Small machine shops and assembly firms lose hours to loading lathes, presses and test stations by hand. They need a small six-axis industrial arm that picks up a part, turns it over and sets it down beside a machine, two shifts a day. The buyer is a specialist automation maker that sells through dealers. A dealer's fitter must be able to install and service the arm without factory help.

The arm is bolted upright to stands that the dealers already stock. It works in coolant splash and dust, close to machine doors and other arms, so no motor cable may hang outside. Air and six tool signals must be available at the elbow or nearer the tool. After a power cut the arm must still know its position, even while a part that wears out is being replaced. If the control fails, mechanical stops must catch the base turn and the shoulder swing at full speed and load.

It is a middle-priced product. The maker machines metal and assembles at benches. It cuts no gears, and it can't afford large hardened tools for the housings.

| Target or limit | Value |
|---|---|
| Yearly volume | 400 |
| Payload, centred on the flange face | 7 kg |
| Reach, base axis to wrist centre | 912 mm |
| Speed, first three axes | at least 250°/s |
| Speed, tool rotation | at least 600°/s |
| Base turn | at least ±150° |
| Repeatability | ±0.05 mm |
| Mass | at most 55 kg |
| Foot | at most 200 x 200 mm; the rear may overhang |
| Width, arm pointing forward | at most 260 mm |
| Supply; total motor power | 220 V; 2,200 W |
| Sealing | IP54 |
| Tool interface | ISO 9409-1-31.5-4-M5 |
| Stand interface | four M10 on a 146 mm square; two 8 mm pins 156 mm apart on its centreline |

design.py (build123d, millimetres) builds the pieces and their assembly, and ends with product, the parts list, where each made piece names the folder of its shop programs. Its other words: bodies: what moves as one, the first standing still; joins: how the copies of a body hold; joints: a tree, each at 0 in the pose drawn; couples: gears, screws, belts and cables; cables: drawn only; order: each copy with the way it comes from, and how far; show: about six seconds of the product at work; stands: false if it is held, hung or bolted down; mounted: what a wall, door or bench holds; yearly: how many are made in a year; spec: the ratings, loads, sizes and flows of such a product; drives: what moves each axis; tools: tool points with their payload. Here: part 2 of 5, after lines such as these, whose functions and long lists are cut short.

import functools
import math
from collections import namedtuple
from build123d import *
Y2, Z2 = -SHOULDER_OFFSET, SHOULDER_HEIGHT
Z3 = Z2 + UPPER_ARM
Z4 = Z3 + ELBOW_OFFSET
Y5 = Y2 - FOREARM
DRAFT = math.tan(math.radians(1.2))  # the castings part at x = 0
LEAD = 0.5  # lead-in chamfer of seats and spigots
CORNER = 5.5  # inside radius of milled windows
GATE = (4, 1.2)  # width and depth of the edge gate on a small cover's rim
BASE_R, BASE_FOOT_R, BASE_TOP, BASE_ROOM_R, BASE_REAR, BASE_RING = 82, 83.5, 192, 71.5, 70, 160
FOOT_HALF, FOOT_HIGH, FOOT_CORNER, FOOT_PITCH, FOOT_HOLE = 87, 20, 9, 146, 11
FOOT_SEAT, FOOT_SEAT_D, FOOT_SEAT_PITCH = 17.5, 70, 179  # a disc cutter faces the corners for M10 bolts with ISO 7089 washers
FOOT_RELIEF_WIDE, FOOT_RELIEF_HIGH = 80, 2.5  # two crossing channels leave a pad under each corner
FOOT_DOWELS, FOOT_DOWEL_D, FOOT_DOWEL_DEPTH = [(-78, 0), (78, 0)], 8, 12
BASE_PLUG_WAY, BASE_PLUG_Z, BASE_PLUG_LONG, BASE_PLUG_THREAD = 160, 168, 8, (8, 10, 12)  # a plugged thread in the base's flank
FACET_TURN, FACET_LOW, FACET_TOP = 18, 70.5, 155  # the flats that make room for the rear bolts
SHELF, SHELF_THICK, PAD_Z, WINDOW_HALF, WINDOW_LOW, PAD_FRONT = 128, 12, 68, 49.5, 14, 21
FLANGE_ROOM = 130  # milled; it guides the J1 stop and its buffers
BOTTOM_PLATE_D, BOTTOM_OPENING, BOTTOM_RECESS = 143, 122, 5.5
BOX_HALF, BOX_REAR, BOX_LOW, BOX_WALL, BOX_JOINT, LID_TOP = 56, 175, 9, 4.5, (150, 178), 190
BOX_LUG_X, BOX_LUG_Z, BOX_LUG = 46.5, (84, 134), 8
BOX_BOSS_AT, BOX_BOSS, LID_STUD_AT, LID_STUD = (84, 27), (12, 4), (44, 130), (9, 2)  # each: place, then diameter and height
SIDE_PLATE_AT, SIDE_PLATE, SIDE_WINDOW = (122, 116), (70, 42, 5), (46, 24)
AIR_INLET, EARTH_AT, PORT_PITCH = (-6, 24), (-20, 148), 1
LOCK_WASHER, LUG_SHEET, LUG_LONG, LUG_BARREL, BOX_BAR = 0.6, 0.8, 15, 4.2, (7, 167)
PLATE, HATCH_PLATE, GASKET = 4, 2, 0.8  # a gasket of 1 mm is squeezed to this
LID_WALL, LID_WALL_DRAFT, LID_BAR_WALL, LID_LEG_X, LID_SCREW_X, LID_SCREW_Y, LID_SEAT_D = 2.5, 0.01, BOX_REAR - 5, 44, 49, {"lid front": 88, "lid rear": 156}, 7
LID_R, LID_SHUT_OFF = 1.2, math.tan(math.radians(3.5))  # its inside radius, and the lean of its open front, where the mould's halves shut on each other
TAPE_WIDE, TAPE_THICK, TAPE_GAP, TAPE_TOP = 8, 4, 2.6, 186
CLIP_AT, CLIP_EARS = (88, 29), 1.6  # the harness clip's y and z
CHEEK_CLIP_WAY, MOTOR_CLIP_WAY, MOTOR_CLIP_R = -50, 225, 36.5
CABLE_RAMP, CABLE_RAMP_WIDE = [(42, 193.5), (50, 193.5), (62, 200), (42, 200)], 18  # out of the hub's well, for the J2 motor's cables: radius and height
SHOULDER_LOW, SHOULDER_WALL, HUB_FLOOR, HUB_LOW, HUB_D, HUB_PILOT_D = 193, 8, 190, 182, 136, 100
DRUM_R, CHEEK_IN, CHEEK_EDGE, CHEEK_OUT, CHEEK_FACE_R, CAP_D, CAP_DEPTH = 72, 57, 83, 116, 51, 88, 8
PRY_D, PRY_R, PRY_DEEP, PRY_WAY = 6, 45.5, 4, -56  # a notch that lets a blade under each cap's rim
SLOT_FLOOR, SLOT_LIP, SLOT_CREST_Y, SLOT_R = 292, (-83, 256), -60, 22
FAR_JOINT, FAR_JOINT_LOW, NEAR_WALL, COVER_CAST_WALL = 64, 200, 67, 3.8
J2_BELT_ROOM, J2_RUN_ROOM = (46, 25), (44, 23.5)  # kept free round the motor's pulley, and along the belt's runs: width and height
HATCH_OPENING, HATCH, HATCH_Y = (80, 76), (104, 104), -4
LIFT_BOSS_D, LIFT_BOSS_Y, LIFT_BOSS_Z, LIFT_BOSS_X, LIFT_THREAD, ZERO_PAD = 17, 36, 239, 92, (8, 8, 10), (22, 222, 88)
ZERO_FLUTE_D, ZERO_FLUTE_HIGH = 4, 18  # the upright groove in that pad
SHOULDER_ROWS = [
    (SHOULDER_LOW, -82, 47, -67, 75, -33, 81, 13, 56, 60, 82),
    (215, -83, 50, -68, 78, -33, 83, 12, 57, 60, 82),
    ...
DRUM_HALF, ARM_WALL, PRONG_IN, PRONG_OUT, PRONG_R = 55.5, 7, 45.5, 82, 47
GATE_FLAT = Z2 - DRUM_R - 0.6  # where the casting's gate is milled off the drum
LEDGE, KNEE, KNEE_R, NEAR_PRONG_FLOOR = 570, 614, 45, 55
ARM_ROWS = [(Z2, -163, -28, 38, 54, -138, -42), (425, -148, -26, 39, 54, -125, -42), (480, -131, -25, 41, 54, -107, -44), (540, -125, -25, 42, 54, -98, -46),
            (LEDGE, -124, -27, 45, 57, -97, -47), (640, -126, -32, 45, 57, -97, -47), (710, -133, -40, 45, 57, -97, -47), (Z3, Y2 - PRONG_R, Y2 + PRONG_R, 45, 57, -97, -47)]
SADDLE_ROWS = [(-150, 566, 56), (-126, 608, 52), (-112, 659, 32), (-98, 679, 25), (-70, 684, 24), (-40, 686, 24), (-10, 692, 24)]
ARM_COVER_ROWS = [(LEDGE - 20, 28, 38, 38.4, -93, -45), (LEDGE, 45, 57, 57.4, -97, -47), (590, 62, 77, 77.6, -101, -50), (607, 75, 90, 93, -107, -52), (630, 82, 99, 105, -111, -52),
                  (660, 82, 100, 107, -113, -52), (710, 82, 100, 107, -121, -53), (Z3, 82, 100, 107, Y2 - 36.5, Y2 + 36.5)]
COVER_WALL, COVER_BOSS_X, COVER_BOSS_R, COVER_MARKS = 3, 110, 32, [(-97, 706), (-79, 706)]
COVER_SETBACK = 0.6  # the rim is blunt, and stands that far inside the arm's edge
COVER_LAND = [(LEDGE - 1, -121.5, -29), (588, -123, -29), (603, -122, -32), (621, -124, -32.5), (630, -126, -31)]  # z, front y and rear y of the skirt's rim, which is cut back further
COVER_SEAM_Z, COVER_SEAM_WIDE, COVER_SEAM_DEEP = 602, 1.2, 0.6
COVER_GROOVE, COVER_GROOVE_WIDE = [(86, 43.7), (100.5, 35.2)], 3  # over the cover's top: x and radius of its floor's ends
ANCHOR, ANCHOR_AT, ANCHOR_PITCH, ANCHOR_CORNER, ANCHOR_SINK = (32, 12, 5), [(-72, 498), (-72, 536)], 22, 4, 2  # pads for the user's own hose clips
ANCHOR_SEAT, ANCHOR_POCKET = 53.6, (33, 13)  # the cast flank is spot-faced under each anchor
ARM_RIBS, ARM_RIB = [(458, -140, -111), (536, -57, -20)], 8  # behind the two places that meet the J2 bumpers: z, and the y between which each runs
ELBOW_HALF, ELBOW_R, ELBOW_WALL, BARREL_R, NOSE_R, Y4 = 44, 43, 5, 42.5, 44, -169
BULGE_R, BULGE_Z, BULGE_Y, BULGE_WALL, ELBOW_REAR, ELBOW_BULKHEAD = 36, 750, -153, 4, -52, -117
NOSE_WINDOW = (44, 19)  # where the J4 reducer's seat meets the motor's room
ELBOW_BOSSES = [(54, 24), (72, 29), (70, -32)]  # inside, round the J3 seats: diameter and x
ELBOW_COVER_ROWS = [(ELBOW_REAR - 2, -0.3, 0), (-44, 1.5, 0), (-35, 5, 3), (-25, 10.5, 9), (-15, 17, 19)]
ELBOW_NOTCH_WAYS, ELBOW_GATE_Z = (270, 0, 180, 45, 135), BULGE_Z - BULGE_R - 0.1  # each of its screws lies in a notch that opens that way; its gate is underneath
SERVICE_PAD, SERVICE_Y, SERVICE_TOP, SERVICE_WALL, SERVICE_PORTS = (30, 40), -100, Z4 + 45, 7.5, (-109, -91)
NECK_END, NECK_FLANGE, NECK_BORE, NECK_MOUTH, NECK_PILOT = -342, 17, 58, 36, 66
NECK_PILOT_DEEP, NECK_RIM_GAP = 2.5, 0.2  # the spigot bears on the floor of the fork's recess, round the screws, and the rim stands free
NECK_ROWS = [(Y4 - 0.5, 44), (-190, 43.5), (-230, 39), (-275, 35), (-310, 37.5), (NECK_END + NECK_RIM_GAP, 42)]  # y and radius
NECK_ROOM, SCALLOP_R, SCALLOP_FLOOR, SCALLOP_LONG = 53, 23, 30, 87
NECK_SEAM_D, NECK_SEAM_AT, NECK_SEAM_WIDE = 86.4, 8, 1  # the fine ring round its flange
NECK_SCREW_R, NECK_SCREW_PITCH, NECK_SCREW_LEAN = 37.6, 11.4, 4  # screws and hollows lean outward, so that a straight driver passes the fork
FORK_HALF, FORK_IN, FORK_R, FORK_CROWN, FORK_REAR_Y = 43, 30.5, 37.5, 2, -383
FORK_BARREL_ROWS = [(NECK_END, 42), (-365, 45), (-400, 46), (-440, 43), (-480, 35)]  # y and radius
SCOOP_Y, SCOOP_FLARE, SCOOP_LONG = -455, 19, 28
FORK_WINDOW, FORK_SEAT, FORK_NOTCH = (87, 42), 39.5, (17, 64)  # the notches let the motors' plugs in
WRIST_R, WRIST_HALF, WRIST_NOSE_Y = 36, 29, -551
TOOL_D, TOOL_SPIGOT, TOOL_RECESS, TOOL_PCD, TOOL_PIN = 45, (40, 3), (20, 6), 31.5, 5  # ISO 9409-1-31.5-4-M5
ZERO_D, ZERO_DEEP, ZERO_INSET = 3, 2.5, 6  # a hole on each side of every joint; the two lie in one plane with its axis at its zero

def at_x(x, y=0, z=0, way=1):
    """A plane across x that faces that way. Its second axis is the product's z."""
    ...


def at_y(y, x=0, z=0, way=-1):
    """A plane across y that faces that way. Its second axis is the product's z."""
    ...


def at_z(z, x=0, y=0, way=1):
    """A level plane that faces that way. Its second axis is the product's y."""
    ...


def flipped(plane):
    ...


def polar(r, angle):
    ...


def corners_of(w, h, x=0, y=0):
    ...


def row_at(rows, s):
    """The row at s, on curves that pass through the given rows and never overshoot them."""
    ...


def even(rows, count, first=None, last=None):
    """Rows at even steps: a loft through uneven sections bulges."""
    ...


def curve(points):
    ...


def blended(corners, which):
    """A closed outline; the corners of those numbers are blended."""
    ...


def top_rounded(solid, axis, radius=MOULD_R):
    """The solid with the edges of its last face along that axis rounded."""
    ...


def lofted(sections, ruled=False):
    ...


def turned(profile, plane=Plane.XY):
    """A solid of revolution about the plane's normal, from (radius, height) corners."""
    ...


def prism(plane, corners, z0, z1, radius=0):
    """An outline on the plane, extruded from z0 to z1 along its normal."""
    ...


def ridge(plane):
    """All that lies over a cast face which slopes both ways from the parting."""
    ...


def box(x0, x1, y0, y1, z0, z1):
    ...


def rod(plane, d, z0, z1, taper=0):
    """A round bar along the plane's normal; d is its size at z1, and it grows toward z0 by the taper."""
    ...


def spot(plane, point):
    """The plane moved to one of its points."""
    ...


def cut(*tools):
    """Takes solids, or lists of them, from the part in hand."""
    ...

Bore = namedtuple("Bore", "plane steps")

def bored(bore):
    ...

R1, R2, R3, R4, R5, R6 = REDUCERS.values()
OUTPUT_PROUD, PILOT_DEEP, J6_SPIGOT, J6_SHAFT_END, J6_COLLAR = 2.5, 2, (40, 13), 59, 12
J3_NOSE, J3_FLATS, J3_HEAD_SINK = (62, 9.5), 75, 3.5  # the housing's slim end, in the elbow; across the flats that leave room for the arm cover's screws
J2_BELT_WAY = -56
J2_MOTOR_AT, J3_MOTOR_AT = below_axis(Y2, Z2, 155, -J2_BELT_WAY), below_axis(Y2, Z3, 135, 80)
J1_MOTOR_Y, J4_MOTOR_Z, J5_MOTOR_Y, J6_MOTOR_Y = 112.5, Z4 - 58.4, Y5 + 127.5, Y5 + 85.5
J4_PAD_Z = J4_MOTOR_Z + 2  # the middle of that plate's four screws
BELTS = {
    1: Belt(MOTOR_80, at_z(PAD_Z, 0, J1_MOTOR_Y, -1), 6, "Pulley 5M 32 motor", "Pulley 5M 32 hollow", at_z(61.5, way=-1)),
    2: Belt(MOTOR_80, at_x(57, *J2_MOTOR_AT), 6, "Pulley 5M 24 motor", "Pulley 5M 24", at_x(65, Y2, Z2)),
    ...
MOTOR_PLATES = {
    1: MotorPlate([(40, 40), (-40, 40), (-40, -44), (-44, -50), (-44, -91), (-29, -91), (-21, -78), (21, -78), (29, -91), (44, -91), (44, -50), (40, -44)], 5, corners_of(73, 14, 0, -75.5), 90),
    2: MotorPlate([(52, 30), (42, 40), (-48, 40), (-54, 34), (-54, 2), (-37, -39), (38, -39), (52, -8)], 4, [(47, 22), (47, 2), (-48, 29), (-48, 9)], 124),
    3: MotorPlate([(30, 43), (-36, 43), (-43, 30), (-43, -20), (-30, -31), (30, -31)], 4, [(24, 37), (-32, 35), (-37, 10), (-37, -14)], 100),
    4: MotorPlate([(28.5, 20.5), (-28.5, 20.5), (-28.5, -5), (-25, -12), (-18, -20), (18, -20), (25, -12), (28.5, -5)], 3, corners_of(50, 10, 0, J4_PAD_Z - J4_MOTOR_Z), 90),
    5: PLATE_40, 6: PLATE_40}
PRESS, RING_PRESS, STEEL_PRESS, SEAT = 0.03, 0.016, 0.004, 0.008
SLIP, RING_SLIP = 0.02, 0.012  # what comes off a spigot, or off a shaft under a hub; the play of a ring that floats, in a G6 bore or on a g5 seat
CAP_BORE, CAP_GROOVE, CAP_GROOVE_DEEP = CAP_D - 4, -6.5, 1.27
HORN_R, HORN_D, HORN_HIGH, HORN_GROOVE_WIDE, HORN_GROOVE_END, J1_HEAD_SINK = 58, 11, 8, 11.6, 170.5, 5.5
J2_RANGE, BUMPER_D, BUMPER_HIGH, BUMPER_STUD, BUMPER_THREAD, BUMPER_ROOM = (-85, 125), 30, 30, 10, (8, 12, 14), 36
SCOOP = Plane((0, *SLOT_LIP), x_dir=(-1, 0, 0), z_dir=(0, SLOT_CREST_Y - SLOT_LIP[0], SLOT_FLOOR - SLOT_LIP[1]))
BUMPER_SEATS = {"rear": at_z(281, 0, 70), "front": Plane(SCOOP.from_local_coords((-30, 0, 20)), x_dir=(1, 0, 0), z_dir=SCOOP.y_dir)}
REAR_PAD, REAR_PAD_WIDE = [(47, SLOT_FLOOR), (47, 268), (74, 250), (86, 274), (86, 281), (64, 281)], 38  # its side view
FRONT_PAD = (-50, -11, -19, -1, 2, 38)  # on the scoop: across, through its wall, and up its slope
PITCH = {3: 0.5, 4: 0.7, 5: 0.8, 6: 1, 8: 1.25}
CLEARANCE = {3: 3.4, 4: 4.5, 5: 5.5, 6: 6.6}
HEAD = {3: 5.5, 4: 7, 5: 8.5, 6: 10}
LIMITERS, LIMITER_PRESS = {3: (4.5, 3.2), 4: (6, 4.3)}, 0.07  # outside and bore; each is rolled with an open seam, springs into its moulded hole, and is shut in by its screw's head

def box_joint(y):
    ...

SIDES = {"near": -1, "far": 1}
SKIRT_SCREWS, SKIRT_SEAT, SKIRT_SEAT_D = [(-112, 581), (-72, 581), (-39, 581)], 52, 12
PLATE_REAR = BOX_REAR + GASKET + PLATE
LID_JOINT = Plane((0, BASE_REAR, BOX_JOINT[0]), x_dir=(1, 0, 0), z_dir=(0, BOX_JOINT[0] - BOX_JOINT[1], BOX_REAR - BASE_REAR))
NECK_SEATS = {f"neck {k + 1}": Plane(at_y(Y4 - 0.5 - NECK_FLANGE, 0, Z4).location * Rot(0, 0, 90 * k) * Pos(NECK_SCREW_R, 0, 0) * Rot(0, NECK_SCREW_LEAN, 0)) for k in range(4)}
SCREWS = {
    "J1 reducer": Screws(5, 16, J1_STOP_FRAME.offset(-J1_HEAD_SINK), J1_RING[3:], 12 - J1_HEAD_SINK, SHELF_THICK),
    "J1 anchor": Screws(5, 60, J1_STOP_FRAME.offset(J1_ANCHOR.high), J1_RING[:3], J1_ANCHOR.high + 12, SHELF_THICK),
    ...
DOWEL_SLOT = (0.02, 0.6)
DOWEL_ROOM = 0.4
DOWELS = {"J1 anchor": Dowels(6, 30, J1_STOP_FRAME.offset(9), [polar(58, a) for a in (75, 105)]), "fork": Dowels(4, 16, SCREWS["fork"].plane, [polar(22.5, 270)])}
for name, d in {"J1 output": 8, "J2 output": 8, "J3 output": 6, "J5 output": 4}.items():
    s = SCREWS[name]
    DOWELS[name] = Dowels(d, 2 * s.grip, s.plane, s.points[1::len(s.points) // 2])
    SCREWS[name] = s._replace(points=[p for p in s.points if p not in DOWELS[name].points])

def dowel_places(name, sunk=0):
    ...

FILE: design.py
def dowel_holes(name, under=0, past=0.5):
    return [rod(p, DOWELS[name].d - under, 0.5, -DOWELS[name].length - past) for p in dowel_places(name)]


def dowel_ways(name, sunk=0):
    """Their places, with the first axis pointing away from the joint's axis."""
    return [Plane(p.origin, x_dir=p.origin - DOWELS[name].plane.offset(-sunk).origin, z_dir=p.z_dir) for p in dowel_places(name, sunk)]


def dowel_slots(name):
    with BuildPart() as part:
        with BuildSketch(*dowel_ways(name, -0.5)):
            SlotCenterToCenter(DOWEL_SLOT[1], DOWELS[name].d + DOWEL_SLOT[0])
        extrude(amount=-DOWELS[name].length)
    return list(part.solids())


def places(name):
    s = SCREWS[name]
    return [spot(s.plane, p) for p in s.points]


def through(wall, pitch):
    """How deep the tap and its drill go to run through a wall."""
    return round(wall + 2 * pitch, 1), round(wall + 3.5 * pitch + 0.1, 1)


def depths(s):
    """How deep a set's threads and their tap drills go."""
    if s.through:
        return through(s.through, PITCH[s.size])
    thread = math.ceil(2 * (s.length - s.grip + 1.5 * PITCH[s.size])) / 2
    return thread, thread + math.ceil(3 * PITCH[s.size] + 0.1) / 2


def tapped_hole(plane, size, thread, drilled, above=0, pitch=None):
    core = (size - (pitch or PITCH[size])) / 2
    tip = [(core, -thread), (core, -drilled), (0, -drilled - core * math.tan(math.radians(20)))]
    return turned([(0, above), (size / 2, above), (size / 2, -thread), *tip], plane)


def tapped(*names, above=0):
    """The tapped holes that these sets of screws go into."""
    return [tapped_hole(p.offset(-SCREWS[n].grip), SCREWS[n].size, *depths(SCREWS[n]), above) for n in names for p in places(n)]


def passing(*names):
    """The clearance holes that they pass."""
    return [rod(p, CLEARANCE[SCREWS[n].size], 0, -SCREWS[n].grip) for n in names for p in places(n)]


def limiter_holes(*names, past=0):
    return [rod(p, LIMITERS[SCREWS[n].size][0] - LIMITER_PRESS, 0, -SCREWS[n].grip - past) for n in names for p in places(n)]


def counterbore_d(name):
    return HEAD[SCREWS[name].size] + (1 if SCREWS[name].size > 3 else 0.5)


def counterbores(name, high, taper=0):
    return [rod(p, counterbore_d(name), high, 0, taper) for p in places(name)]


def bosses(name, d, z0, z1, taper=0):
    return [rod(p, d, z0, z1, taper) for p in places(name)]


def seen_from(frame, solids):
    """Solids of the product in the coordinates of a piece that stands on that frame."""
    return [frame.location.inverse() * s for s in solids]


# ======================================================================== machined seats of the castings
J3_POCKET, J3_POCKET_DEEP = (R3.flange + 1, J3_FLATS + 1), PRONG_OUT - R3.frame.origin.X - R3.flange_z
BORES = {
    "base top": Bore(at_z(BASE_TOP), [(148, 8, "fit", "lead"), (HUB_D + 3, 14)]),
    "base shelf": Bore(at_z(SHELF + 6), [(R1.flange, 6, "fit"), (104, 6 + SHELF_THICK)]),
    "base bottom": Bore(at_z(0, way=-1), [(BOTTOM_PLATE_D + 1, BOTTOM_RECESS, "lead"), (BOTTOM_OPENING, FOOT_HIGH + 2)]),
    "hub pilot": Bore(flipped(flipped(R1.frame).offset(-PILOT_DEEP)), [(R1.out, PILOT_DEEP, "fit", "lead"), (44, PILOT_DEEP + 2), (38, PILOT_DEEP + 10)]),
    "near cap": Bore(at_x(-CHEEK_OUT, Y2, Z2, -1), [(CAP_D, 2.5), (CAP_BORE, 12, "fit", "ramp"), (83, CHEEK_OUT - NEAR_WALL), (60, CHEEK_OUT - CHEEK_IN, "fit", "lead")]),
    "far cap": Bore(at_x(CHEEK_OUT, Y2, Z2), [(CAP_D, 2.5), (CAP_BORE, 10, "fit", "ramp")]),
    "far cheek": Bore(at_x(FAR_JOINT, Y2, Z2), [(103, 2.5), (R2.recess, FAR_JOINT - CHEEK_IN, "fit", "corner")]),
    "drum far": Bore(at_x(DRUM_HALF, Y2, Z2), [(136, 7.5, "fit", "lead"), (131, 12.5), (R2.body + 3, 48.5), (R2.out, 48.5 + PILOT_DEEP, "fit", "lead"), (23, 60.5)]),
    "drum near": Bore(at_x(-DRUM_HALF, Y2, Z2, -1), [(80 - RING_PRESS, 14.5, "fit", "lead"), (73, 50.5)]),
    "far prong": Bore(at_x(PRONG_OUT, Y2, Z3), [(J3_POCKET[1], J3_POCKET_DEEP), (R3.body, PRONG_OUT - PRONG_IN, "fit", "lead")]),
    "near prong": Bore(at_x(-NEAR_PRONG_FLOOR - 3, Y2, Z3, -1), [(70, 3), (48, 3 + NEAR_PRONG_FLOOR - PRONG_IN, "fit", "lead")]),
    "elbow far": Bore(at_x(ELBOW_HALF, Y2, Z3), [(78, 3.8, "fit", "lead"), (J3_NOSE[0] + 1, 11), (R3.out, 11 + PILOT_DEEP, "fit", "lead"), (18, 20)]),
    "elbow near": Bore(at_x(-ELBOW_HALF, Y2, Z3, -1), [(58 - RING_PRESS, 7.5, "fit", "lead"), (53, 8.5), (43, 15, "fit", "lead"), (42, 68)]),
    "elbow nose": Bore(at_y(Y4 + 0.5, 0, Z4), [(82, 13, "fit", "lead"), (R4.flange, 41.5, "fit", "lead"), (60.5, 53)]),
    "fork rear": Bore(at_y(NECK_END, 0, Z4, 1), [(NECK_PILOT, NECK_PILOT_DEEP, "fit", "lead"), (NECK_MOUTH, 14)]),
    "fork far": Bore(at_x(FORK_HALF, Y5, Z4), [(R5.flange + 0.6, 4.5), (R5.body, FORK_HALF - FORK_IN, "fit", "lead")]),
    "fork near": Bore(at_x(-FORK_HALF, Y5, Z4, -1), [(42 - RING_PRESS, FORK_HALF - FORK_IN, "fit", "lead")]),
    "wrist far": Bore(at_x(WRIST_HALF, Y5, Z4), [(R5.body + 1, 10, "lead"), (R5.out, 10 + PILOT_DEEP, "fit", "lead")]),
    "wrist near": Bore(at_x(-WRIST_HALF, Y5, Z4, -1), [(41.4, 5), (27, 41, "fit", "lead")]),
    "wrist nose": Bore(at_y(WRIST_NOSE_Y, 0, Z4), [(J6_SPIGOT[0], J6_SPIGOT[1] + 0.5, "fit", "lead"), (24, 36)]),
}


def seats(*names):
    return [bored(BORES[n]) for n in names]


def round_forearm(y, r, angle=90):
    """A plane at that radius from the J4 line, facing out."""
    x, z = polar(1, angle)
    return Plane((r * x, y, Z4 + r * z), x_dir=(0, 1, 0), z_dir=(x, 0, z))


# The zero holes of each link: toward the joint before it, then toward the joint after it.
ZERO_HOLES = {
    "Base": [at_y(-BASE_R, 0, BASE_TOP - ZERO_INSET)],
    "Shoulder": [at_y(ZERO_FLUTE_D / 2 - ZERO_PAD[2], 0, SHOULDER_LOW + ZERO_INSET), at_y(Y2 - DRUM_R - 0.4, -DRUM_HALF - ZERO_INSET, Z2)],
    "Upper arm": [at_y(Y2 - DRUM_R, ZERO_INSET - DRUM_HALF, Z2), at_z(Z3 + PRONG_R + 0.6, -PRONG_IN - ZERO_INSET, Y2)],
    "Elbow": [round_forearm(Y2, ELBOW_R, 150), round_forearm(Y4 + 3 * ZERO_INSET, NOSE_R)],
    "Neck": [round_forearm(Y4 - ZERO_INSET, NOSE_R)],
    "Fork": [at_z(Z4 + FORK_R + 0.3, -FORK_IN - ZERO_INSET, Y5)],
    "Wrist body": [at_z(Z4 + WRIST_R, ZERO_INSET - WRIST_HALF, Y5), round_forearm(WRIST_NOSE_Y + 4, R6.flange / 2 + 0.4, 60)],
    "Tool flange": [round_forearm(R6.frame.origin.Y - 2, TOOL_D / 2, 60)]}


def zero_holes(piece):
    return [rod(p, ZERO_D, 1, -ZERO_DEEP) for p in ZERO_HOLES[piece]]


def pry_notch(side):
    y, z = polar(PRY_R, PRY_WAY)
    return at_x(side * CHEEK_OUT, Y2 + y, Z2 + z, side)


# ======================================================================== base
def facets(wall=0):
    """The two leaning flats on the base's flanks."""
    lean = (BASE_R - FACET_LOW) / (FACET_TOP - FOOT_HIGH)
    corners = [(FACET_LOW - wall - 12 * lean, FOOT_HIGH - 12), (100, FOOT_HIGH - 12), (100, BASE_TOP), (FACET_LOW - wall + lean * (BASE_TOP - FOOT_HIGH), BASE_TOP)]
    planes = [Plane((0, 0, 0), x_dir=(*polar(1, a), 0), z_dir=(*polar(1, a - 90), 0)) for a in (FACET_TURN, 180 - FACET_TURN)]
    return [prism(p, corners, -70, 70) for p in planes]


def foot(z0, z1):
    edge = FOOT_HALF + 1 - FOOT_HALF * DRAFT
    with BuildPart() as part:
        with BuildSketch(Plane.XY.offset(z0)):
            outline = Polygon((0, FOOT_HALF + 1), (-FOOT_HALF, edge), (-FOOT_HALF, -edge), (0, -FOOT_HALF - 1), (FOOT_HALF, -edge), (FOOT_HALF, edge), align=None)
            fillet([v for v in outline.vertices() if abs(v.X) > 1], FOOT_CORNER)
        extrude(amount=z1 - z0)
        cut(ridge(at_z(FOOT_HIGH + 1)))
    return part.part


@functools.cache
def base_form():
    with BuildPart() as part:
        add(turned([(0, 10), (BASE_FOOT_R + 2, 10), (BASE_FOOT_R + 2, FOOT_HIGH), (BASE_FOOT_R, FOOT_HIGH + 4), (BASE_R, BASE_TOP - 1), (BASE_R - 1, BASE_TOP), (0, BASE_TOP)]))
        cut(facets())
        add(foot(0, 30))
        # the face for the rear box
        cut(prism(at_y(0), [(-BOX_HALF - 1, -1), (BOX_HALF + 1, -1), (BOX_HALF + 1, BASE_RING), (-BOX_HALF - 1, BASE_RING)], -100, -BASE_REAR))
        add(prism(at_y(0), [(-BOX_HALF - 1, 5), (BOX_HALF + 1, 5), (BOX_HALF + 1, LID_TOP - 0.5), (0, LID_TOP + 1), (-BOX_HALF - 1, LID_TOP - 0.5)], -BASE_REAR, -40))
        cut([prism(at_z(0), [(s * 43, BASE_REAR), (s * 60, BASE_REAR), (s * 60, BASE_REAR - 17 * DRAFT)], BASE_RING, BASE_TOP) for s in (1, -1)])
    return part.part


@functools.cache
def base_room():
    with BuildPart() as part:
        add(rod(Plane.XY, 2 * BASE_ROOM_R, FOOT_HIGH - 1, SHELF - SHELF_THICK))
        cut(facets(9), box(-80, 80, BASE_REAR - 8, 80, 0, SHELF))
        # pads for the motor plate, and bosses for the rear box
        cut([box(s * 31, s * 80, PAD_FRONT + 2, 80, PAD_Z, PAD_Z + 14) for s in (1, -1)], bosses("rear box", 14, -BOX_LUG - 17, 0))
    return part.part


# The way out for the belt and the cables, and the motor plate's seat: outline on the rear face, and depth
BASE_WINDOWS = [(corners_of(2 * WINDOW_HALF, PAD_Z - WINDOW_LOW, 0, (PAD_Z + WINDOW_LOW) / 2), 30), (corners_of(2 * WINDOW_HALF, 16, 0, PAD_Z - 8), BASE_REAR - PAD_FRONT)]
BASE_PLUG = Plane((*polar(BASE_R + 0.2, BASE_PLUG_WAY), BASE_PLUG_Z), x_dir=(0, 0, 1), z_dir=(*polar(1, BASE_PLUG_WAY), 0))


def make_base():
    with BuildPart() as part:
        add(base_form())
        cut(base_room())
        cut(seats("base top", "base shelf", "base bottom"), rod(Plane.XY, FLANGE_ROOM, SHELF + 6, BASE_TOP))
        cut([prism(at_y(BASE_REAR, way=1), outline, -deep, 0, CORNER) for outline, deep in BASE_WINDOWS])
        cut([rod(at_z(FOOT_SEAT, x, y), FOOT_SEAT_D, 0, 4) for x, y in corners_of(FOOT_SEAT_PITCH, FOOT_SEAT_PITCH)])
        with Locations(*[(x, y, FOOT_SEAT) for x, y in corners_of(FOOT_PITCH, FOOT_PITCH)]):
            Hole(FOOT_HOLE / 2, FOOT_SEAT)
        cut([rod(at_z(0, x, y), FOOT_DOWEL_D, 0, FOOT_DOWEL_DEPTH) for x, y in FOOT_DOWELS])
        with BuildSketch():
            for turn in (0, 90):
                Rectangle(2 * FOOT_HALF + 4, FOOT_RELIEF_WIDE, rotation=turn)
        extrude(amount=FOOT_RELIEF_HIGH, mode=Mode.SUBTRACT)
        cut(tapped("J1 reducer", "J1 anchor", "J1 plate", "bottom plate", "rear box"), tapped_hole(BASE_PLUG, *BASE_PLUG_THREAD, 1))
        cut(dowel_holes("J1 anchor", -DOWEL_ROOM), zero_holes("Base"))
    return part.part


def rear_box_form(stock=0):
    front, rear = BASE_REAR - stock, BOX_REAR + stock
    with BuildPart() as part:
        add(prism(at_x(0), [(front, BOX_LOW), (rear, BOX_LOW), (rear, box_joint(rear) + stock), (front, box_joint(front) + stock)], -BOX_HALF, BOX_HALF))
        cut(ridge(at_z(BOX_LOW, 0, 120, -1)))
        add(rod(at_x(-BOX_HALF, *BOX_BOSS_AT, -1), BOX_BOSS[0] - 2, -1, BOX_BOSS[1], 1 / BOX_BOSS[1]))
    return part.part


def rear_box_room(reach=5):
    inner = BOX_HALF - BOX_WALL
    with BuildPart() as part:
        add(prism(at_y(0), corners_of(2 * inner, 200, 0, BOX_LOW + 5.5 + 100), -BOX_REAR - reach, -BASE_REAR + reach, 4))
        for s in (1, -1):
            cut([prism(at_y(0), corners_of(20, 16, s * inner, z), -BASE_REAR - BOX_LUG, -BASE_REAR + 3, 4) for z in BOX_LUG_Z])
            cut([prism(at_z(0), corners_of(15, 13, s * inner, y), box_joint(y) - 15, box_joint(y) + 5, 4) for y in LID_SCREW_Y.values()])
        cut(bosses("connector plate", 12, -PLATE - 14, 0))
        # a bar across the top closes the connector plate's sealing face
        cut(box(-BOX_HALF, BOX_HALF, BOX_REAR - BOX_BAR[0], BOX_REAR + 3, BOX_BAR[1], BOX_JOINT[1] + 4))
    return part.part


def make_rear_box():
    with BuildPart() as part:
        add(rear_box_form())
        cut(rear_box_room())
        cut(prism(at_x(-BOX_HALF, *SIDE_PLATE_AT), corners_of(*SIDE_WINDOW), 0, BOX_WALL, CORNER))
        cut(passing("rear box"), tapped("connector plate", "side plate", *LID_SCREW_Y), *(bosses(name, LID_SEAT_D, -SCREWS[name].grip, 0) for name in LID_SCREW_Y))
    return part.part


def under_lid():
    return prism(LID_JOINT, corners_of(180, 200, 0, 55), -80, GASKET)


def round_base(gap, lean=0):
    """All that lies within that gap of the base's back, at the lid's top; lower down the gap is wider by the lean."""
    z0, z1, more = 140, LID_TOP, lean * (LID_TOP - 140)
    flat = prism(at_x(0), [(0, z0), (BASE_REAR + gap + more, z0), (BASE_REAR + gap, z1), (0, z1)], -60, 60)
    return flat.fuse(rod(Plane.XY, 2 * (BASE_R + gap), z0, z1, lean))


def lid_walls():
    """What is cut from the front wall over the J1 motor, and the wall that stands on the box's bar."""
    over_motor = prism(at_y(0), [(-LID_LEG_X, 135), (LID_LEG_X, 135), (LID_LEG_X - 1, TAPE_TOP - TAPE_WIDE - 3), (1 - LID_LEG_X, TAPE_TOP - TAPE_WIDE - 3)], -100, 0)
    y = LID_BAR_WALL
    return [over_motor, prism(at_x(0), [(y + 0.3, 170), (y + LID_WALL - 0.3, 170), (y + LID_WALL, LID_TOP), (y, LID_TOP)], -60, 60)]


def make_top_tape():
    return (round_base(TAPE_GAP + 0.05) & box(-53, 53, 60, 100, TAPE_TOP - TAPE_WIDE, TAPE_TOP)).cut(round_base(TAPE_GAP + 0.05 - TAPE_THICK))


def make_side_tape():
    """z = 0 is its upper end, and y = 0 its glued side."""
    return box(-TAPE_WIDE / 2, TAPE_WIDE / 2, -TAPE_THICK, 0, box_joint(BASE_REAR + TAPE_GAP) + GASKET - TAPE_TOP + TAPE_WIDE, 0)


def lid_body(wall=0):
    """The lid, drawn on past its joint; with a wall, the room under it, which ends in the front wall."""
    front = BASE_REAR + (TAPE_GAP + LID_WALL / 2 if wall else 0.5)
    sections = []
    for z, inset in [(140, -0.3), (LID_TOP - wall, 0.8)] if wall else [(140, -0.3), (LID_TOP - 1.5, 0.8), (LID_TOP, 2.3)]:
        x, y = BOX_HALF - wall - inset, PLATE_REAR - wall - inset
        sections.append(Wire.make_polygon([(x, y, z), (-x, y, z), (-x, front + inset, z), (x, front + inset, z)]))
    return lofted(sections, ruled=True)


def wells(name, high, wall):
    """The tubes that carry a moulded cover's screws."""
    return [rod(p, counterbore_d(name) + 2 * wall, high, -SCREWS[name].grip - 4, 0.02) for p in places(name)]


def lid_room(tubes):
    """The two rooms between the lid's walls, with their corners rounded, and the open one ahead of them that takes the tape."""
    top, wide = LID_TOP - COVER_WALL, 2 * (BOX_HALF - COVER_WALL - 0.8)
    over_motor, bar_wall = lid_walls()
    with BuildPart() as part:
        add(lid_body(COVER_WALL))
        cut(tubes, bar_wall, round_base(TAPE_GAP + LID_WALL, -LID_WALL_DRAFT))
        fillet([e for e in part.edges().filter_by_position(Axis.Z, 141, top - 1) if abs(e.center().X) > LID_SCREW_X], LID_R + 0.1)
        fillet(part.edges().group_by(Axis.Z)[-1], LID_R)
        mouth = lofted([Wire.make_polygon([(x, y, top - down) for x, y in corners_of(wide + 2 * down * LID_SHUT_OFF, 24 + 2 * down * LID_SHUT_OFF, 0, BASE_REAR + 10)])
                        for down in (top - 140, 0)], ruled=True)
        add([mouth & round_base(TAPE_GAP, LID_WALL_DRAFT), (mouth & over_motor).cut(*tubes)])
    return part.part


def lid_parts():
    """A moulded cover is its body less the room, which keeps the wells, less what is formed from outside."""
    tubes = wells("lid front", 40, 1.8) + wells("lid rear", 20, 1.8)
    holes = counterbores("lid front", 40, 0.02) + counterbores("lid rear", 20, 0.02) + limiter_holes(*LID_SCREW_Y, past=2)
    studs = [rod(at_z(LID_TOP, s * LID_STUD_AT[0], LID_STUD_AT[1]), LID_STUD[0], -1, LID_STUD[1], 0.2) for s in (1, -1)]
    hollows = [rod(at_z(LID_TOP - COVER_WALL, s * LID_STUD_AT[0], LID_STUD_AT[1]), LID_STUD[0] / 2, -1, LID_STUD[1], 0.2) for s in (1, -1)]
    return lid_body().fuse(*studs), lid_room(tubes).fuse(*hollows), holes + [rod(Plane.XY, 2 * BASE_R + 1, LID_TOP + 5, LID_TOP - COVER_WALL - 0.5, 0.03)], under_lid()


def moulded(body, room, outside, under):
    with BuildPart() as part:
        add(body)
        cut(under)
        cut(room)
        cut(outside)
    return part.part


def make_box_lid():
    return moulded(*lid_parts())

# ======================================================================== shoulder
def shoulder_section(row, wall):
    z, front, *corners, rear = row
    middle = (front + rear) / 2
    back = wall * (1.1 + max(z - 320, 0) / 170)  # the back leans more toward the top
    b, c, d, e = [Vector(x, y, z) - Vector(x, 1.2 * (y - middle), 0).normalized() * by for x, y, by in zip(corners[::2], corners[1::2], (1.1 * wall, 1.1 * wall, back, back))]
    a, f = Vector(0, front + wall * 1.15, z), Vector(0, rear - back, z)
    left = lambda p: Vector(-p.X, p.Y, p.Z)
    return Wire([Edge.make_spline([left(c), left(b), a, b, c], parameters=[0, 0.8, 1.8, 2.8, 3.6]),
                 Edge.make_spline([c, d, e, f, left(e), left(d), left(c)], parameters=[0, 1, 2, 3.2, 4.4, 5.4, 6.4])])


@functools.cache
def shoulder_body(wall=0, low=SHOULDER_LOW):
    """The leaning column and the two conical cheeks; with a wall, the room in them."""
    r, x = DRUM_R - wall, CHEEK_OUT - wall
    half = [(r, CHEEK_EDGE - 0.3 * wall), (CHEEK_FACE_R - 0.55 * wall, x), (0, x)]
    rows = even(SHOULDER_ROWS, 17, low, SHOULDER_ROWS[-1][0] - 2 * wall)
    with BuildPart() as part:
        add(lofted([shoulder_section(row, wall) for row in rows]))
        add(turned([(r + CHEEK_EDGE * DRAFT, 0), *half, *((a, -b) for a, b in half[::-1])], at_x(0, Y2, Z2)))
    return part.part


def slot(wall=0, near=CHEEK_IN, far=CHEEK_IN):
    """The gap between the cheeks, with its scooped front."""
    with BuildPart() as part:
        add(prism(SCOOP, [(near, -wall), (near, 200), (-far, 200), (-far, -wall)], -30, 120, SLOT_R + wall))
        add(box(-near, far, -200, 120, SLOT_FLOOR - wall, 470))
        if not wall:
            add([rod(seat, BUMPER_ROOM, 0, BUMPER_HIGH) for seat in BUMPER_SEATS.values()])
    return part.part


def bumper_pads():
    return [prism(at_x(0), REAR_PAD, -REAR_PAD_WIDE / 2, REAR_PAD_WIDE / 2), SCOOP.location * box(*FRONT_PAD)]


def lifting_bosses(side):
    """Two bosses for the transport bracket, and the pad between them."""
    face = at_x(0, 0, LIFT_BOSS_Z, side)
    pad = lofted([Wire.make_polygon([face.from_local_coords((*p, x)) for p in corners_of(24 + grow, 12 + grow)]) for x, grow in ((84, 1), (LIFT_BOSS_X, 0))])
    return [rod(spot(face, (side * y, 0)), LIFT_BOSS_D, foot, LIFT_BOSS_X, 0.05) for y, foot in ((LIFT_BOSS_Y, 71), (-LIFT_BOSS_Y, 79.5))] + [pad]


def lifting_holes(side):
    return [at_x(side * LIFT_BOSS_X, y, LIFT_BOSS_Z, side) for y in (LIFT_BOSS_Y, -LIFT_BOSS_Y)]


def far_side(stock=0):
    """All that the belt cover takes from the shoulder."""
    return prism(at_y(0), [(FAR_JOINT + stock, FAR_JOINT_LOW + stock), (130, FAR_JOINT_LOW), (130, 470), (FAR_JOINT + stock, 470)], -120, 200)


@functools.cache
def shoulder_form():
    wide, top, front = ZERO_PAD
    with BuildPart() as part:
        add(shoulder_body())
        add(lifting_bosses(-1) + bumper_pads()[:1])
        # the pad that carries the zero hole of J1
        add(lofted([Wire.make_polygon([(-w, -70, z), (-w, -y + 1, z), (0, -y, z), (w, -y + 1, z), (w, -70, z)])
                    for z, w, y in ((SHOULDER_LOW, wide / 2, front), (top - 6, wide / 2, front), (top, wide / 2 - 3, front - 7))], ruled=True))
    return part.part


HUB = [(0, R1.frame.origin.Z - PILOT_DEEP), (HUB_PILOT_D / 2, R1.frame.origin.Z - PILOT_DEEP), (HUB_PILOT_D / 2, HUB_LOW), (HUB_D / 2 - LEAD, HUB_LOW), (HUB_D / 2, HUB_LOW + LEAD), (HUB_D / 2, SHOULDER_LOW), (0, SHOULDER_LOW)]
J2_WINDOW = corners_of(83, 82.5, *J2_MOTOR_AT)
J2_RECESS = [(J2_MOTOR_AT[0] + u + math.copysign(1.5, u), J2_MOTOR_AT[1] + v + math.copysign(1.5, v)) for u, v in MOTOR_PLATES[2].outline]


@functools.cache
def shoulder_room():
    with BuildPart() as part:
        add(shoulder_body(SHOULDER_WALL, 199))
        cut(slot(5, NEAR_WALL, FAR_JOINT))
        cut(box(BELTS[2].face.origin.X - 8, 130, -200, 120, 150, 470))
        add(rod(Plane.XY, 90, HUB_FLOOR, 200))
        add(Rot(0, 0, MOTOR_CLIP_WAY) * prism(at_y(0), CABLE_RAMP, -CABLE_RAMP_WIDE / 2, CABLE_RAMP_WIDE / 2))
        cut(bosses("hatch", 10, -14, 0), bumper_pads())
        add(prism(at_z(0, 0, HATCH_Y), corners_of(*HATCH_OPENING), SLOT_FLOOR - 16, SLOT_FLOOR, 8))
    return part.part


def make_shoulder():
    with BuildPart() as part:
        add(shoulder_form())
        add(turned(HUB))
        cut(far_side())
        cut(slot())
        cut(shoulder_room())
        cut(seats("hub pilot", "near cap", "far cheek"), [tapped_hole(seat, *BUMPER_THREAD) for seat in BUMPER_SEATS.values()])
        cut(prism(at_x(0), J2_WINDOW, 40, FAR_JOINT, CORNER), prism(at_x(0), J2_RECESS, BELTS[2].face.origin.X, FAR_JOINT, CORNER))
        cut(passing("J1 output", "J2 reducer", "J2 cover"))
        with BuildSketch(Plane.XY.offset(HUB_LOW)):
            with BuildLine(mode=Mode.PRIVATE):
                track = CenterArc((0, 0), HORN_R, -90 - HORN_GROOVE_END, 2 * HORN_GROOVE_END)
            SlotArc(track, HORN_GROOVE_WIDE)
        extrude(amount=HORN_HIGH, dir=(0, 0, 1), mode=Mode.SUBTRACT)
        cut(tapped("motor clip", "cheek clip", "J2 plate", "J2 journal", "hatch", "shoulder cover"), [tapped_hole(p, *LIFT_THREAD) for p in lifting_holes(-1)])
        cut(dowel_slots("J1 output"), zero_holes("Shoulder"), rod(pry_notch(-1), PRY_D, 0, -PRY_DEEP))
        cut(rod(at_z(SHOULDER_LOW, 0, -ZERO_PAD[2]), ZERO_FLUTE_D, -1, ZERO_FLUTE_HIGH))
    return part.part


@functools.cache
def shoulder_cover_room():
    face, (wide, high) = BELTS[2].face, J2_RUN_ROOM
    belt_room = rod(face, J2_BELT_ROOM[0], 0, J2_BELT_ROOM[1]), face.location * Rot(0, 0, J2_BELT_WAY) * box(-wide, 0, -wide / 2, wide / 2, 0, high)
    with BuildPart() as part:
        add(shoulder_body(COVER_CAST_WALL, FAR_JOINT_LOW + 5))
        add(box(FAR_JOINT - 4, 130, -200, 120, 150, 470), mode=Mode.INTERSECT)
        cut(rod(at_x(0, Y2, Z2), CAP_D + 16, CHEEK_OUT - 8, 130))
        cut(bosses("shoulder cover", 14, -20, 50), [boss.cut(*belt_room) for boss in lifting_bosses(1)[:2]])
    return part.part


@functools.cache
def shoulder_cover_form(stock=0):
    with BuildPart() as part:
        add(shoulder_body())
        add(lifting_bosses(1) + bosses("shoulder cover", 11.4, -10, 0, 0.03)[-1:])
        add(prism(at_y(0), [(FAR_JOINT - stock, FAR_JOINT_LOW + 0.6 - stock * DRAFT), (130, FAR_JOINT_LOW + 0.6 + (130 - FAR_JOINT) * DRAFT), (130, 470), (FAR_JOINT - stock, 470)], -120, 200), mode=Mode.INTERSECT)
    return part.part


def make_shoulder_cover():
    with BuildPart() as part:
        add(shoulder_cover_form())
        cut(shoulder_cover_room())
        cut(seats("far cap"), passing("shoulder cover"), counterbores("shoulder cover", 50), [tapped_hole(p, *LIFT_THREAD) for p in lifting_holes(1)])
        cut(rod(pry_notch(1), PRY_D, 0, -PRY_DEEP))
    return part.part


# ======================================================================== upper arm
def arm_outline(x, inset):
    """The upper arm's side view, drawn in by inset."""
    rows = even(ARM_ROWS, 11, Z2 + 25)
    front, rear = [(x, r[1] + inset, r[0]) for r in rows], [(x, r[2] - inset, r[0]) for r in rows[::-1]]
    return Wire([curve(front), Edge.make_three_point_arc(front[-1], (x, Y2, Z3 + PRONG_R - inset), rear[0]), curve(rear), Edge.make_line(rear[-1], front[0])])


def waist_cutter(side, wall=0):
    """What is taken from the slab to leave the waist's flank and its two chamfers."""
    sections = []
    for z, front, rear, face, half, start, end in even(ARM_ROWS, 11, Z2 + 20, LEDGE + 2):
        a, b = Vector(face - 0.7 * wall, front + wall), Vector(half - wall, start + wall / 5)
        c, d = Vector(half - wall, end - wall / 5), Vector(face - 0.7 * wall, rear - wall)
        a, d = a + (a - b) * 0.4, d + (d - c) * 0.4
        sections.append(Wire.make_polygon([(side * p.X, p.Y, z) for p in (a, b, c, d, Vector(120, d.Y), Vector(120, a.Y))]))
    return lofted(sections)


def flare(side, inner, radius=KNEE_R, stock=0):
    """The joint between the upper arm and a side cover: the room outside it, or with inner all that lies inside it."""
    heel = row_at(ARM_ROWS, LEDGE)[3]
    rest = [(10, 880), (10, 520), (heel, 520)] if inner else [(140, 880), (140, LEDGE - 3)]
    face = [(PRONG_OUT, KNEE + 17), (PRONG_OUT + stock, KNEE + 22), (PRONG_OUT + stock, 880)] if stock else [(PRONG_OUT, 880)]
    with BuildPart() as part:
        with BuildSketch(at_y(30)):
            outline = Polygon(*[(side * x, z) for x, z in [(heel, LEDGE), (PRONG_OUT, KNEE), *face, *rest]], align=None)
            fillet([v for v in outline.vertices() if abs(v.Y - KNEE) < 0.01], radius)
        extrude(amount=220, dir=(0, -1, 0))
    return part.part


def fork_gap(wall=0, near=PRONG_IN, far=PRONG_IN):
    """The gap between the prongs, down to the saddle."""
    sections = []
    for y, z, rise in even(SADDLE_ROWS, 15):
        y, z = y + wall * min(max((-80 - y) / 35, 0), 1), z - wall * (0.4 + 0.5 * min(max((y + 125) / 30, 0), 1))
        floor = Edge.make_bezier((-near, y, z + rise), (-0.9 * near, y, z - rise / 3), (0.9 * far, y, z - rise / 3), (far, y, z + rise))
        sections.append(Wire([floor, *Wire.make_polygon([(far, y, z + rise), (far, y, 850), (-near, y, 850), (-near, y, z + rise)], close=False).edges()]))
    return lofted(sections)


@functools.cache
def arm_form(stock=0):
    """The slab with its waist and flares, and the drum; stock is what the machined side faces get."""
    wide, half = PRONG_OUT + 6, DRUM_HALF + stock
    with BuildPart() as part:
        add(lofted([arm_outline(x, (abs(x) - PRONG_OUT) * DRAFT) for x in (-wide, 0, wide)], ruled=True))
        for side in (-1, 1):
            cut(waist_cutter(side))
            cut(flare(side, False, stock=stock))
        add(turned([(0, -half), (DRUM_R - stock * DRAFT, -half), (DRUM_R + DRUM_HALF * DRAFT, 0), (DRUM_R - stock * DRAFT, half), (0, half)], at_x(0, Y2, Z2)))
    return part.part


J3_WINDOW = corners_of(62, 63, *J3_MOTOR_AT)
J3_RECESS = [(J3_MOTOR_AT[0] + u + math.copysign(1.5, u), J3_MOTOR_AT[1] + v + math.copysign(1.5, v)) for u, v in MOTOR_PLATES[3].outline]


@functools.cache
def arm_room(reach=PRONG_OUT + 4):
    axis = at_x(0, Y2, Z2)
    with BuildPart() as part:
        add(lofted([arm_outline(x, ARM_WALL - 0.7) for x in (-reach, reach)], ruled=True))
        for side in (-1, 1):
            cut(waist_cutter(side, ARM_WALL))
            cut(prism(at_y(30), [(side * x, z) for x, z in ((38, LEDGE - 6), (120, LEDGE - 6), (120, KNEE + 12), (77, KNEE + 12), (38, LEDGE + 6))], 0, 220))
        cut(fork_gap(ARM_WALL, NEAR_PRONG_FLOOR - 1.5, 53))
        # the drum: a web for the reducer's output, and a ring for the support bearing
        cut(rod(axis, 2 * DRUM_R + 4, -60, 60))
        add(rod(axis, 2 * DRUM_R - 14, -38, -5))
        add(prism(at_x(0), [(-130, Z2 + 30), (-36, Z2 + 30), (-36, Z2 + 80), (-122, Z2 + 80)], -38, -5))
        # the far prong is solid round the reducer, and has a shelf for the motor plate
        cut(rod(at_x(0, Y2, Z3), 100, 40, PRONG_OUT - 8), box(60, BELTS[3].face.origin.X + 2, -140, 0, 590, J3_MOTOR_AT[1] + 48))
        cut(rod(at_x(0, Y2, Z3), 100, -40, -NEAR_PRONG_FLOOR - 3), bosses("prong clip", 14, -20, -CLIP_EARS))
        cut([box(-60, 60, y0, y1, z - ARM_RIB / 2, z + ARM_RIB / 2) for z, y0, y1 in ARM_RIBS])
        for name in SIDES:
            cut(bosses(f"{name} cover", 11, -19, -1), bosses(f"{name} skirt", 12, -14, 0))
    return part.part


def flatted(plane, d, across, z0, z1, radius=0):
    """A disc on the plane, with two flats that face along its first axis."""
    with BuildPart() as part:
        with BuildSketch(plane.offset(z0)) as outline:
            Circle(d / 2)
            Rectangle(across, d + 1, mode=Mode.INTERSECT)
            if radius:
                fillet(outline.vertices(), radius)
        extrude(amount=z1 - z0)
    return part.part


def make_upper_arm():
    with BuildPart() as part:
        add(arm_form())
        cut(fork_gap())
        cut(arm_room())
        cut(seats("drum far", "drum near", "far prong", "near prong"))
        cut(flatted(BORES["far prong"].plane, *J3_POCKET, -J3_POCKET_DEEP, 0, CORNER))
        cut(prism(at_x(0), J3_WINDOW, 56, PRONG_OUT, CORNER), prism(at_x(0), J3_RECESS, BELTS[3].face.origin.X, PRONG_OUT, CORNER))
        cut(*(bosses(f"{name} skirt", SKIRT_SEAT_D, -3, 12) for name in SIDES))
        cut([prism(at_x(-ANCHOR_SEAT, y, z, -1), corners_of(*ANCHOR_POCKET), 0, 3, ANCHOR_CORNER + 0.5) for y, z in ANCHOR_AT])
        cut(passing("J2 output"), box(-60, 60, Y2 - 20, Y2 + 20, GATE_FLAT - 5, GATE_FLAT))
        cut(tapped("J3 reducer", "J3 plate", "J3 journal", "near cover", "far cover", "near skirt", "far skirt", "anchors", "prong clip"))
        cut(dowel_slots("J2 output"), zero_holes("Upper arm"))
    return part.part


def arm_cover_body(side, wall=0):
    """A side cover, drawn on past its joint: chamfers, ledge, raised strip and the round boss; with a wall, the room in it."""
    sections, hollow = [], wall == COVER_WALL
    for z, joint, ledge, strip, start, end in even(ARM_COVER_ROWS, 16):
        _, front, rear, *_ = row_at(ARM_ROWS, z)
        steep, crest = [math.hypot(1, row_at(ARM_COVER_ROWS, z + 0.5)[k] - row_at(ARM_COVER_ROWS, z - 0.5)[k]) for k in (2, 3)]
        sink, middle, wide = wall * steep, (start + end) / 2, min(25, (end - start) / 2 - 5) - 0.4 * wall
        half = []
        for rim, edge, way in ((front, start, 1), (rear, end, -1)):
            slope = (edge - rim) / (ledge - joint)
            line = lambda x: rim + slope * (x - joint) + way * wall * math.hypot(1, slope * steep)
            half.append([(joint - 9 - wall, line(joint - 9 - wall)), (ledge - sink, line(ledge - sink)), (ledge - sink, middle - way * wide), (max(strip - wall * crest, ledge - sink + 0.3), middle - way * (wide - 6))])
        sections.append(blended([(side * x, y, z) for x, y in half[0] + half[1][::-1]], (1, 3, 4, 6) if hollow else (2, 5)))
    (x0, y0), (x1, y1) = half[1][:2]
    axis = at_x(0, Y2, Z3, side)
    end = Face(blended([(side * x, y, Z3) for x, y in ((x0, Y2), (x0, y0), (x1, y1), (x1, Y2))], (2,) if hollow else ()))
    boss = rod(axis, 2 * (COVER_BOSS_R - wall), x1 - 2, COVER_BOSS_X - wall, 0.12)
    with BuildPart() as part:
        add(lofted(sections))
        revolve(end, Axis((0, Y2, Z3), (1, 0, 0)), 180)
        add(top_rounded(boss, Axis(axis.origin, axis.z_dir)) if hollow else boss)
        if not wall:
            add(lofted([arm_outline(side * x, COVER_SETBACK) for x in (10, 120)], ruled=True), mode=Mode.INTERSECT)
            # the land for the mould's gate
            add(prism(axis, corners_of(9, 4, 0, PRONG_R - COVER_SETBACK - 1.9), PRONG_OUT - 1, PRONG_OUT + 2.5))
    return part.part


def arm_cover_parts(side=1, name="far"):
    tubes = wells(f"{name} cover", 30, 2) + wells(f"{name} skirt", 30, 1.6)
    holes = counterbores(f"{name} cover", 30, 0.02) + counterbores(f"{name} skirt", 30, 0.02) + limiter_holes(f"{name} cover", f"{name} skirt", past=1)
    marks = [rod(at_x(0, y, z, side), 5, 108, 105.8, 0.1) for y, z in COVER_MARKS]
    marks.append(box(side * 40, side * 120, -140, -10, COVER_SEAM_Z, COVER_SEAM_Z + COVER_SEAM_WIDE).cut(arm_cover_body(side, COVER_SEAM_DEEP)))
    floor = [(side * x, Z3 + r) for x, r in COVER_GROOVE]
    marks.append(prism(at_y(Y2), floor + [(x, z + 4) for x, z in floor[::-1]], -COVER_GROOVE_WIDE / 2, COVER_GROOVE_WIDE / 2))
    room = arm_cover_body(side, COVER_WALL).cut(box(-150, 150, -200, 0, LEDGE - 30, LEDGE + 4))
    under = flare(side, True, KNEE_R - 3).cut(*bosses(f"{name} skirt", SKIRT_SEAT_D - 1.4, 12, -3, 0.03))
    heel = row_at(ARM_ROWS, LEDGE)[3]
    below = prism(at_y(30), [(side * x, z) for x, z in ((heel - 5, LEDGE - 0.2), (heel + 95, LEDGE + 3.8), (heel + 95, 520), (heel - 5, 520))], 0, 220)
    lands = [prism(at_x(0), [(row[k], row[0]) for row in COVER_LAND] + [(y, COVER_LAND[-1][0]), (y, COVER_LAND[0][0])], side * 20, side * 120) for k, y in ((1, -150), (2, 0))]
    return arm_cover_body(side).cut(*lands).fuse(*bosses(f"{name} cover", 9.2, -4, 0, 0.02)), room.cut(*tubes), holes + marks + [below], under


@functools.cache
def make_far_arm_cover():
    return moulded(*arm_cover_parts())


def make_near_arm_cover():
    with BuildPart() as part:
        add(make_far_arm_cover())
        mirror(about=Plane.YZ, mode=Mode.REPLACE)
    return part.part


# ======================================================================== elbow
def keyhole(y, inset, drop=0):
    """The elbow's section: the J4 barrel above, the motor's bulge below. drop draws the two together."""
    top, low, upper, lower = ELBOW_R - inset, BULGE_R - inset, Z4 - drop, BULGE_Z + 0.4 * drop
    lean = math.degrees(math.asin((ELBOW_R - BULGE_R) / (upper - lower)))
    at = lambda r, z, angle: (polar(r, angle)[0], y, z + polar(r, angle)[1])
    a, b, c, d = at(top, upper, -lean), at(top, upper, 180 + lean), at(low, lower, 180 + lean), at(low, lower, -lean)
    return Wire([Edge.make_three_point_arc(a, at(top, upper, 90), b), Edge.make_line(b, c), Edge.make_three_point_arc(c, at(low, lower, 270), d), Edge.make_line(d, a)])


@functools.cache
def elbow_form(stock=0):
    nose = -Y4 - 0.5 + stock
    with BuildPart() as part:
        add(lofted([keyhole(y, inset) for y, inset in ((ELBOW_REAR + stock, 0), (BULGE_Y + 8, 0), (BULGE_Y + 3, 1.7), (BULGE_Y, 6))], ruled=True))
        cut(ridge(at_y(BULGE_Y, 0, Z3)))
        add(turned([(0, 120), (ELBOW_R - 1.5, 120), (NOSE_R, 146), (NOSE_R, nose), (0, nose)], at_y(0, 0, Z4)))
        add([rod(at_x(0, Y2, Z3, s), 2 * BARREL_R - 2 * stock * DRAFT, 20, ELBOW_HALF + stock, DRAFT) for s in (1, -1)])
        # the pad for the user's air and signal ports
        wide, long = SERVICE_PAD
        add(prism(at_z(0, 0, SERVICE_Y), [(wide / 2, long / 2 - 1), (0, long / 2), (-wide / 2, long / 2 - 1), (-wide / 2, 1 - long / 2), (0, -long / 2), (wide / 2, 1 - long / 2)], Z4 + 36, SERVICE_TOP + stock))
    return part.part


@functools.cache
def elbow_room(reach=2):
    with BuildPart() as part:
        add(lofted([keyhole(y, ELBOW_WALL) for y in (ELBOW_REAR + reach, BULGE_Y + BULGE_WALL)], ruled=True))
        cut(box(-50, 50, ELBOW_BULKHEAD, -160, J4_MOTOR_Z + 23, 860))
        add(box(-NOSE_WINDOW[0] / 2, NOSE_WINDOW[0] / 2, BULGE_Y + BULGE_WALL, BULGE_Y + BULGE_WALL + NOSE_WINDOW[1], J4_MOTOR_Z, Z4))
        cut([rod(at_x(0, Y2, Z3), d, x, math.copysign(50, x)) for d, x in ELBOW_BOSSES])
        seat = BELTS[4].face.origin.Y
        cut([box(s * 21, s * 40, seat, seat - 10, J4_PAD_Z - 12, J4_PAD_Z + 10) for s in (1, -1)], bosses("elbow cover", 9, -16, -1))
    return part.part


def service_ports():
    return [at_z(SERVICE_TOP, -3, y) for y in SERVICE_PORTS]


def make_elbow():
    with BuildPart() as part:
        add(elbow_form())
        cut(elbow_room())
        cut(seats("elbow far", "elbow near", "elbow nose"))
        cut(passing("J3 output"), tapped("J4 reducer", "J4 plate", "guard", "elbow cover"), [tapped_hole(p, 8, *through(SERVICE_WALL, PORT_PITCH), pitch=PORT_PITCH) for p in service_ports()])
        cut(dowel_slots("J3 output"), zero_holes("Elbow"))
    return part.part


def notches(name, ways, high, taper):
    """Counterbores that are open to one side, so that they leave no feather edge in a sloping skin."""
    def outline(seat, way, z):
        with BuildSketch(spot(seat.offset(z), polar(5, way))) as slot_sketch:
            SlotCenterToCenter(10, counterbore_d(name) + 2 * taper * z, way)
        return slot_sketch.sketch.face().outer_wire()
    return [lofted([outline(seat, way, z) for z in (0, high)], ruled=True) for seat, way in zip(places(name), ways)]


def elbow_cover_parts():
    body = lofted([keyhole(*row) for row in even(ELBOW_COVER_ROWS, 6)])
    rows = [(y, *row_at(ELBOW_COVER_ROWS, y + 1.4)[1:]) for y, *_ in even(ELBOW_COVER_ROWS, 6, ELBOW_REAR - 3, ELBOW_COVER_ROWS[-1][0] - 2.6)]
    room = top_rounded(lofted([keyhole(y, inset + 2.5, drop) for y, inset, drop in rows]), Axis.Y)
    gate_land = box(-GATE[0] / 2, GATE[0] / 2, ELBOW_REAR - 1, ELBOW_REAR + GATE[1], ELBOW_GATE_Z, ELBOW_GATE_Z + 1)
    return body.fuse(gate_land), room.cut(*wells("elbow cover", 30, 1.8)), notches("elbow cover", ELBOW_NOTCH_WAYS, 30, 0.02) + limiter_holes("elbow cover"), box(-80, 80, ELBOW_REAR, -90, 680, 880)


def make_elbow_cover():
    return moulded(*elbow_cover_parts())


# ======================================================================== forearm
def barrel(rows):
    """A smooth solid of revolution about the J4 axis, from (y, radius) rows."""
    with BuildPart() as part:
        with BuildSketch(at_z(Z4)):
            with BuildLine():
                side = Spline(*[(r, y) for y, r in even(rows, 9)])
                Polyline(side @ 1, (0, rows[-1][0]), (0, rows[0][0]), side @ 0)
            make_face()
        revolve(axis=Axis((0, 0, Z4), (0, 1, 0)))
    return part.part


def scallops():
    """Four hollows that let a driver reach the neck's screws; they run out at its waist."""
    return [rod(spot(seat, (SCALLOP_FLOOR + SCALLOP_R - NECK_SCREW_R, 0)), 2 * SCALLOP_R, 0, SCALLOP_LONG) for seat in NECK_SEATS.values()]


NECK_SPIGOT = NECK_PILOT - SLIP
NECK_INSIDE = Bore(at_y(Y4 - 0.5, 0, Z4, 1), [(NECK_BORE, 8, "fit", "lead"), (NECK_ROOM, Y4 - 0.5 - NECK_END - 8), (NECK_MOUTH, Y4 - 0.5 - NECK_END + NECK_PILOT_DEEP)])


def make_neck():
    long = NECK_PILOT_DEEP + NECK_RIM_GAP
    with BuildPart() as part:
        add(barrel(NECK_ROWS))
        add(turned([(0, -long), (NECK_SPIGOT / 2, -long), (NECK_SPIGOT / 2, -LEAD), (NECK_SPIGOT / 2 - LEAD, 0), (0, 0)], at_y(NECK_END - NECK_PILOT_DEEP, 0, Z4)))
        cut(scallops(), at_y(NECK_ROWS[0][0], 0, Z4).location * groove(NECK_SEAM_D, NECK_SEAM_AT, NECK_SEAM_WIDE))
        cut(bored(NECK_INSIDE))
        cut(*(bosses(name, CLEARANCE[4], 0, -NECK_FLANGE - 1) for name in NECK_SEATS), bosses("fork", CLEARANCE[4], 0, -11))
        cut(dowel_slots("fork"), zero_holes("Neck"))
    return part.part


def stadium(x, r):
    with BuildSketch(at_x(x, (Y5 + FORK_REAR_Y) / 2, Z4)) as outline:
        SlotCenterToCenter(FORK_REAR_Y - Y5, 2 * r)
    return outline.sketch.face().outer_wire()


@functools.cache
def fork_form(stock=0):
    half = FORK_HALF + stock
    with BuildPart() as part:
        add(barrel(FORK_BARREL_ROWS))
        add(box(-half, half, -300, -600, 700, 900), mode=Mode.INTERSECT)
        add(lofted([stadium(x, FORK_R + FORK_CROWN * (1 - abs(x) / FORK_HALF)) for x in (-half, 0, half)], ruled=True))
    return part.part


def wrist_gap(wall=0):
    """The gap that the wrist swings in; its round end begins behind the wrist's rims, and flares toward the top and the bottom."""
    sections = []
    for z, flare_by in ((-52, 1.6 * SCOOP_FLARE), (-24, 0), (24, 0), (52, 1.6 * SCOOP_FLARE)):
        w, y, tip = FORK_IN + wall, SCOOP_Y - SCOOP_LONG if flare_by else Y5 + WRIST_R, SCOOP_Y + flare_by + wall
        end = Edge.make_bezier((w, y, Z4 + z), (w, tip + (tip - y) / 3, Z4 + z), (-w, tip + (tip - y) / 3, Z4 + z), (-w, y, Z4 + z))
        sections.append(Wire([end, *Wire.make_polygon([(-w, y, Z4 + z), (-w, -570, Z4 + z), (w, -570, Z4 + z), (w, y, Z4 + z)], close=False).edges()]))
    return lofted(sections, ruled=True)


FORK_MOTORS_Y = (J5_MOTOR_Y + J6_MOTOR_Y) / 2
FORK_RECESS_OUTLINE = [(FORK_MOTORS_Y + y, Z4 + z) for y, z in ((42.5, -25), (42.5, 25), (38.5, 29), (-42.5, 29), (-42.5, -29), (38.5, -29))]
# The far wall is notched above for the J5 motor's plugs, and the near wall below for those of the J6 motor, which goes in there and slides forward.
FORK_NOTCHES = {name: corners_of(FORK_NOTCH[0], FORK_NOTCH[1] / 2, J5_MOTOR_Y, Z4 + side * FORK_NOTCH[1] / 4) for name, side in SIDES.items()}
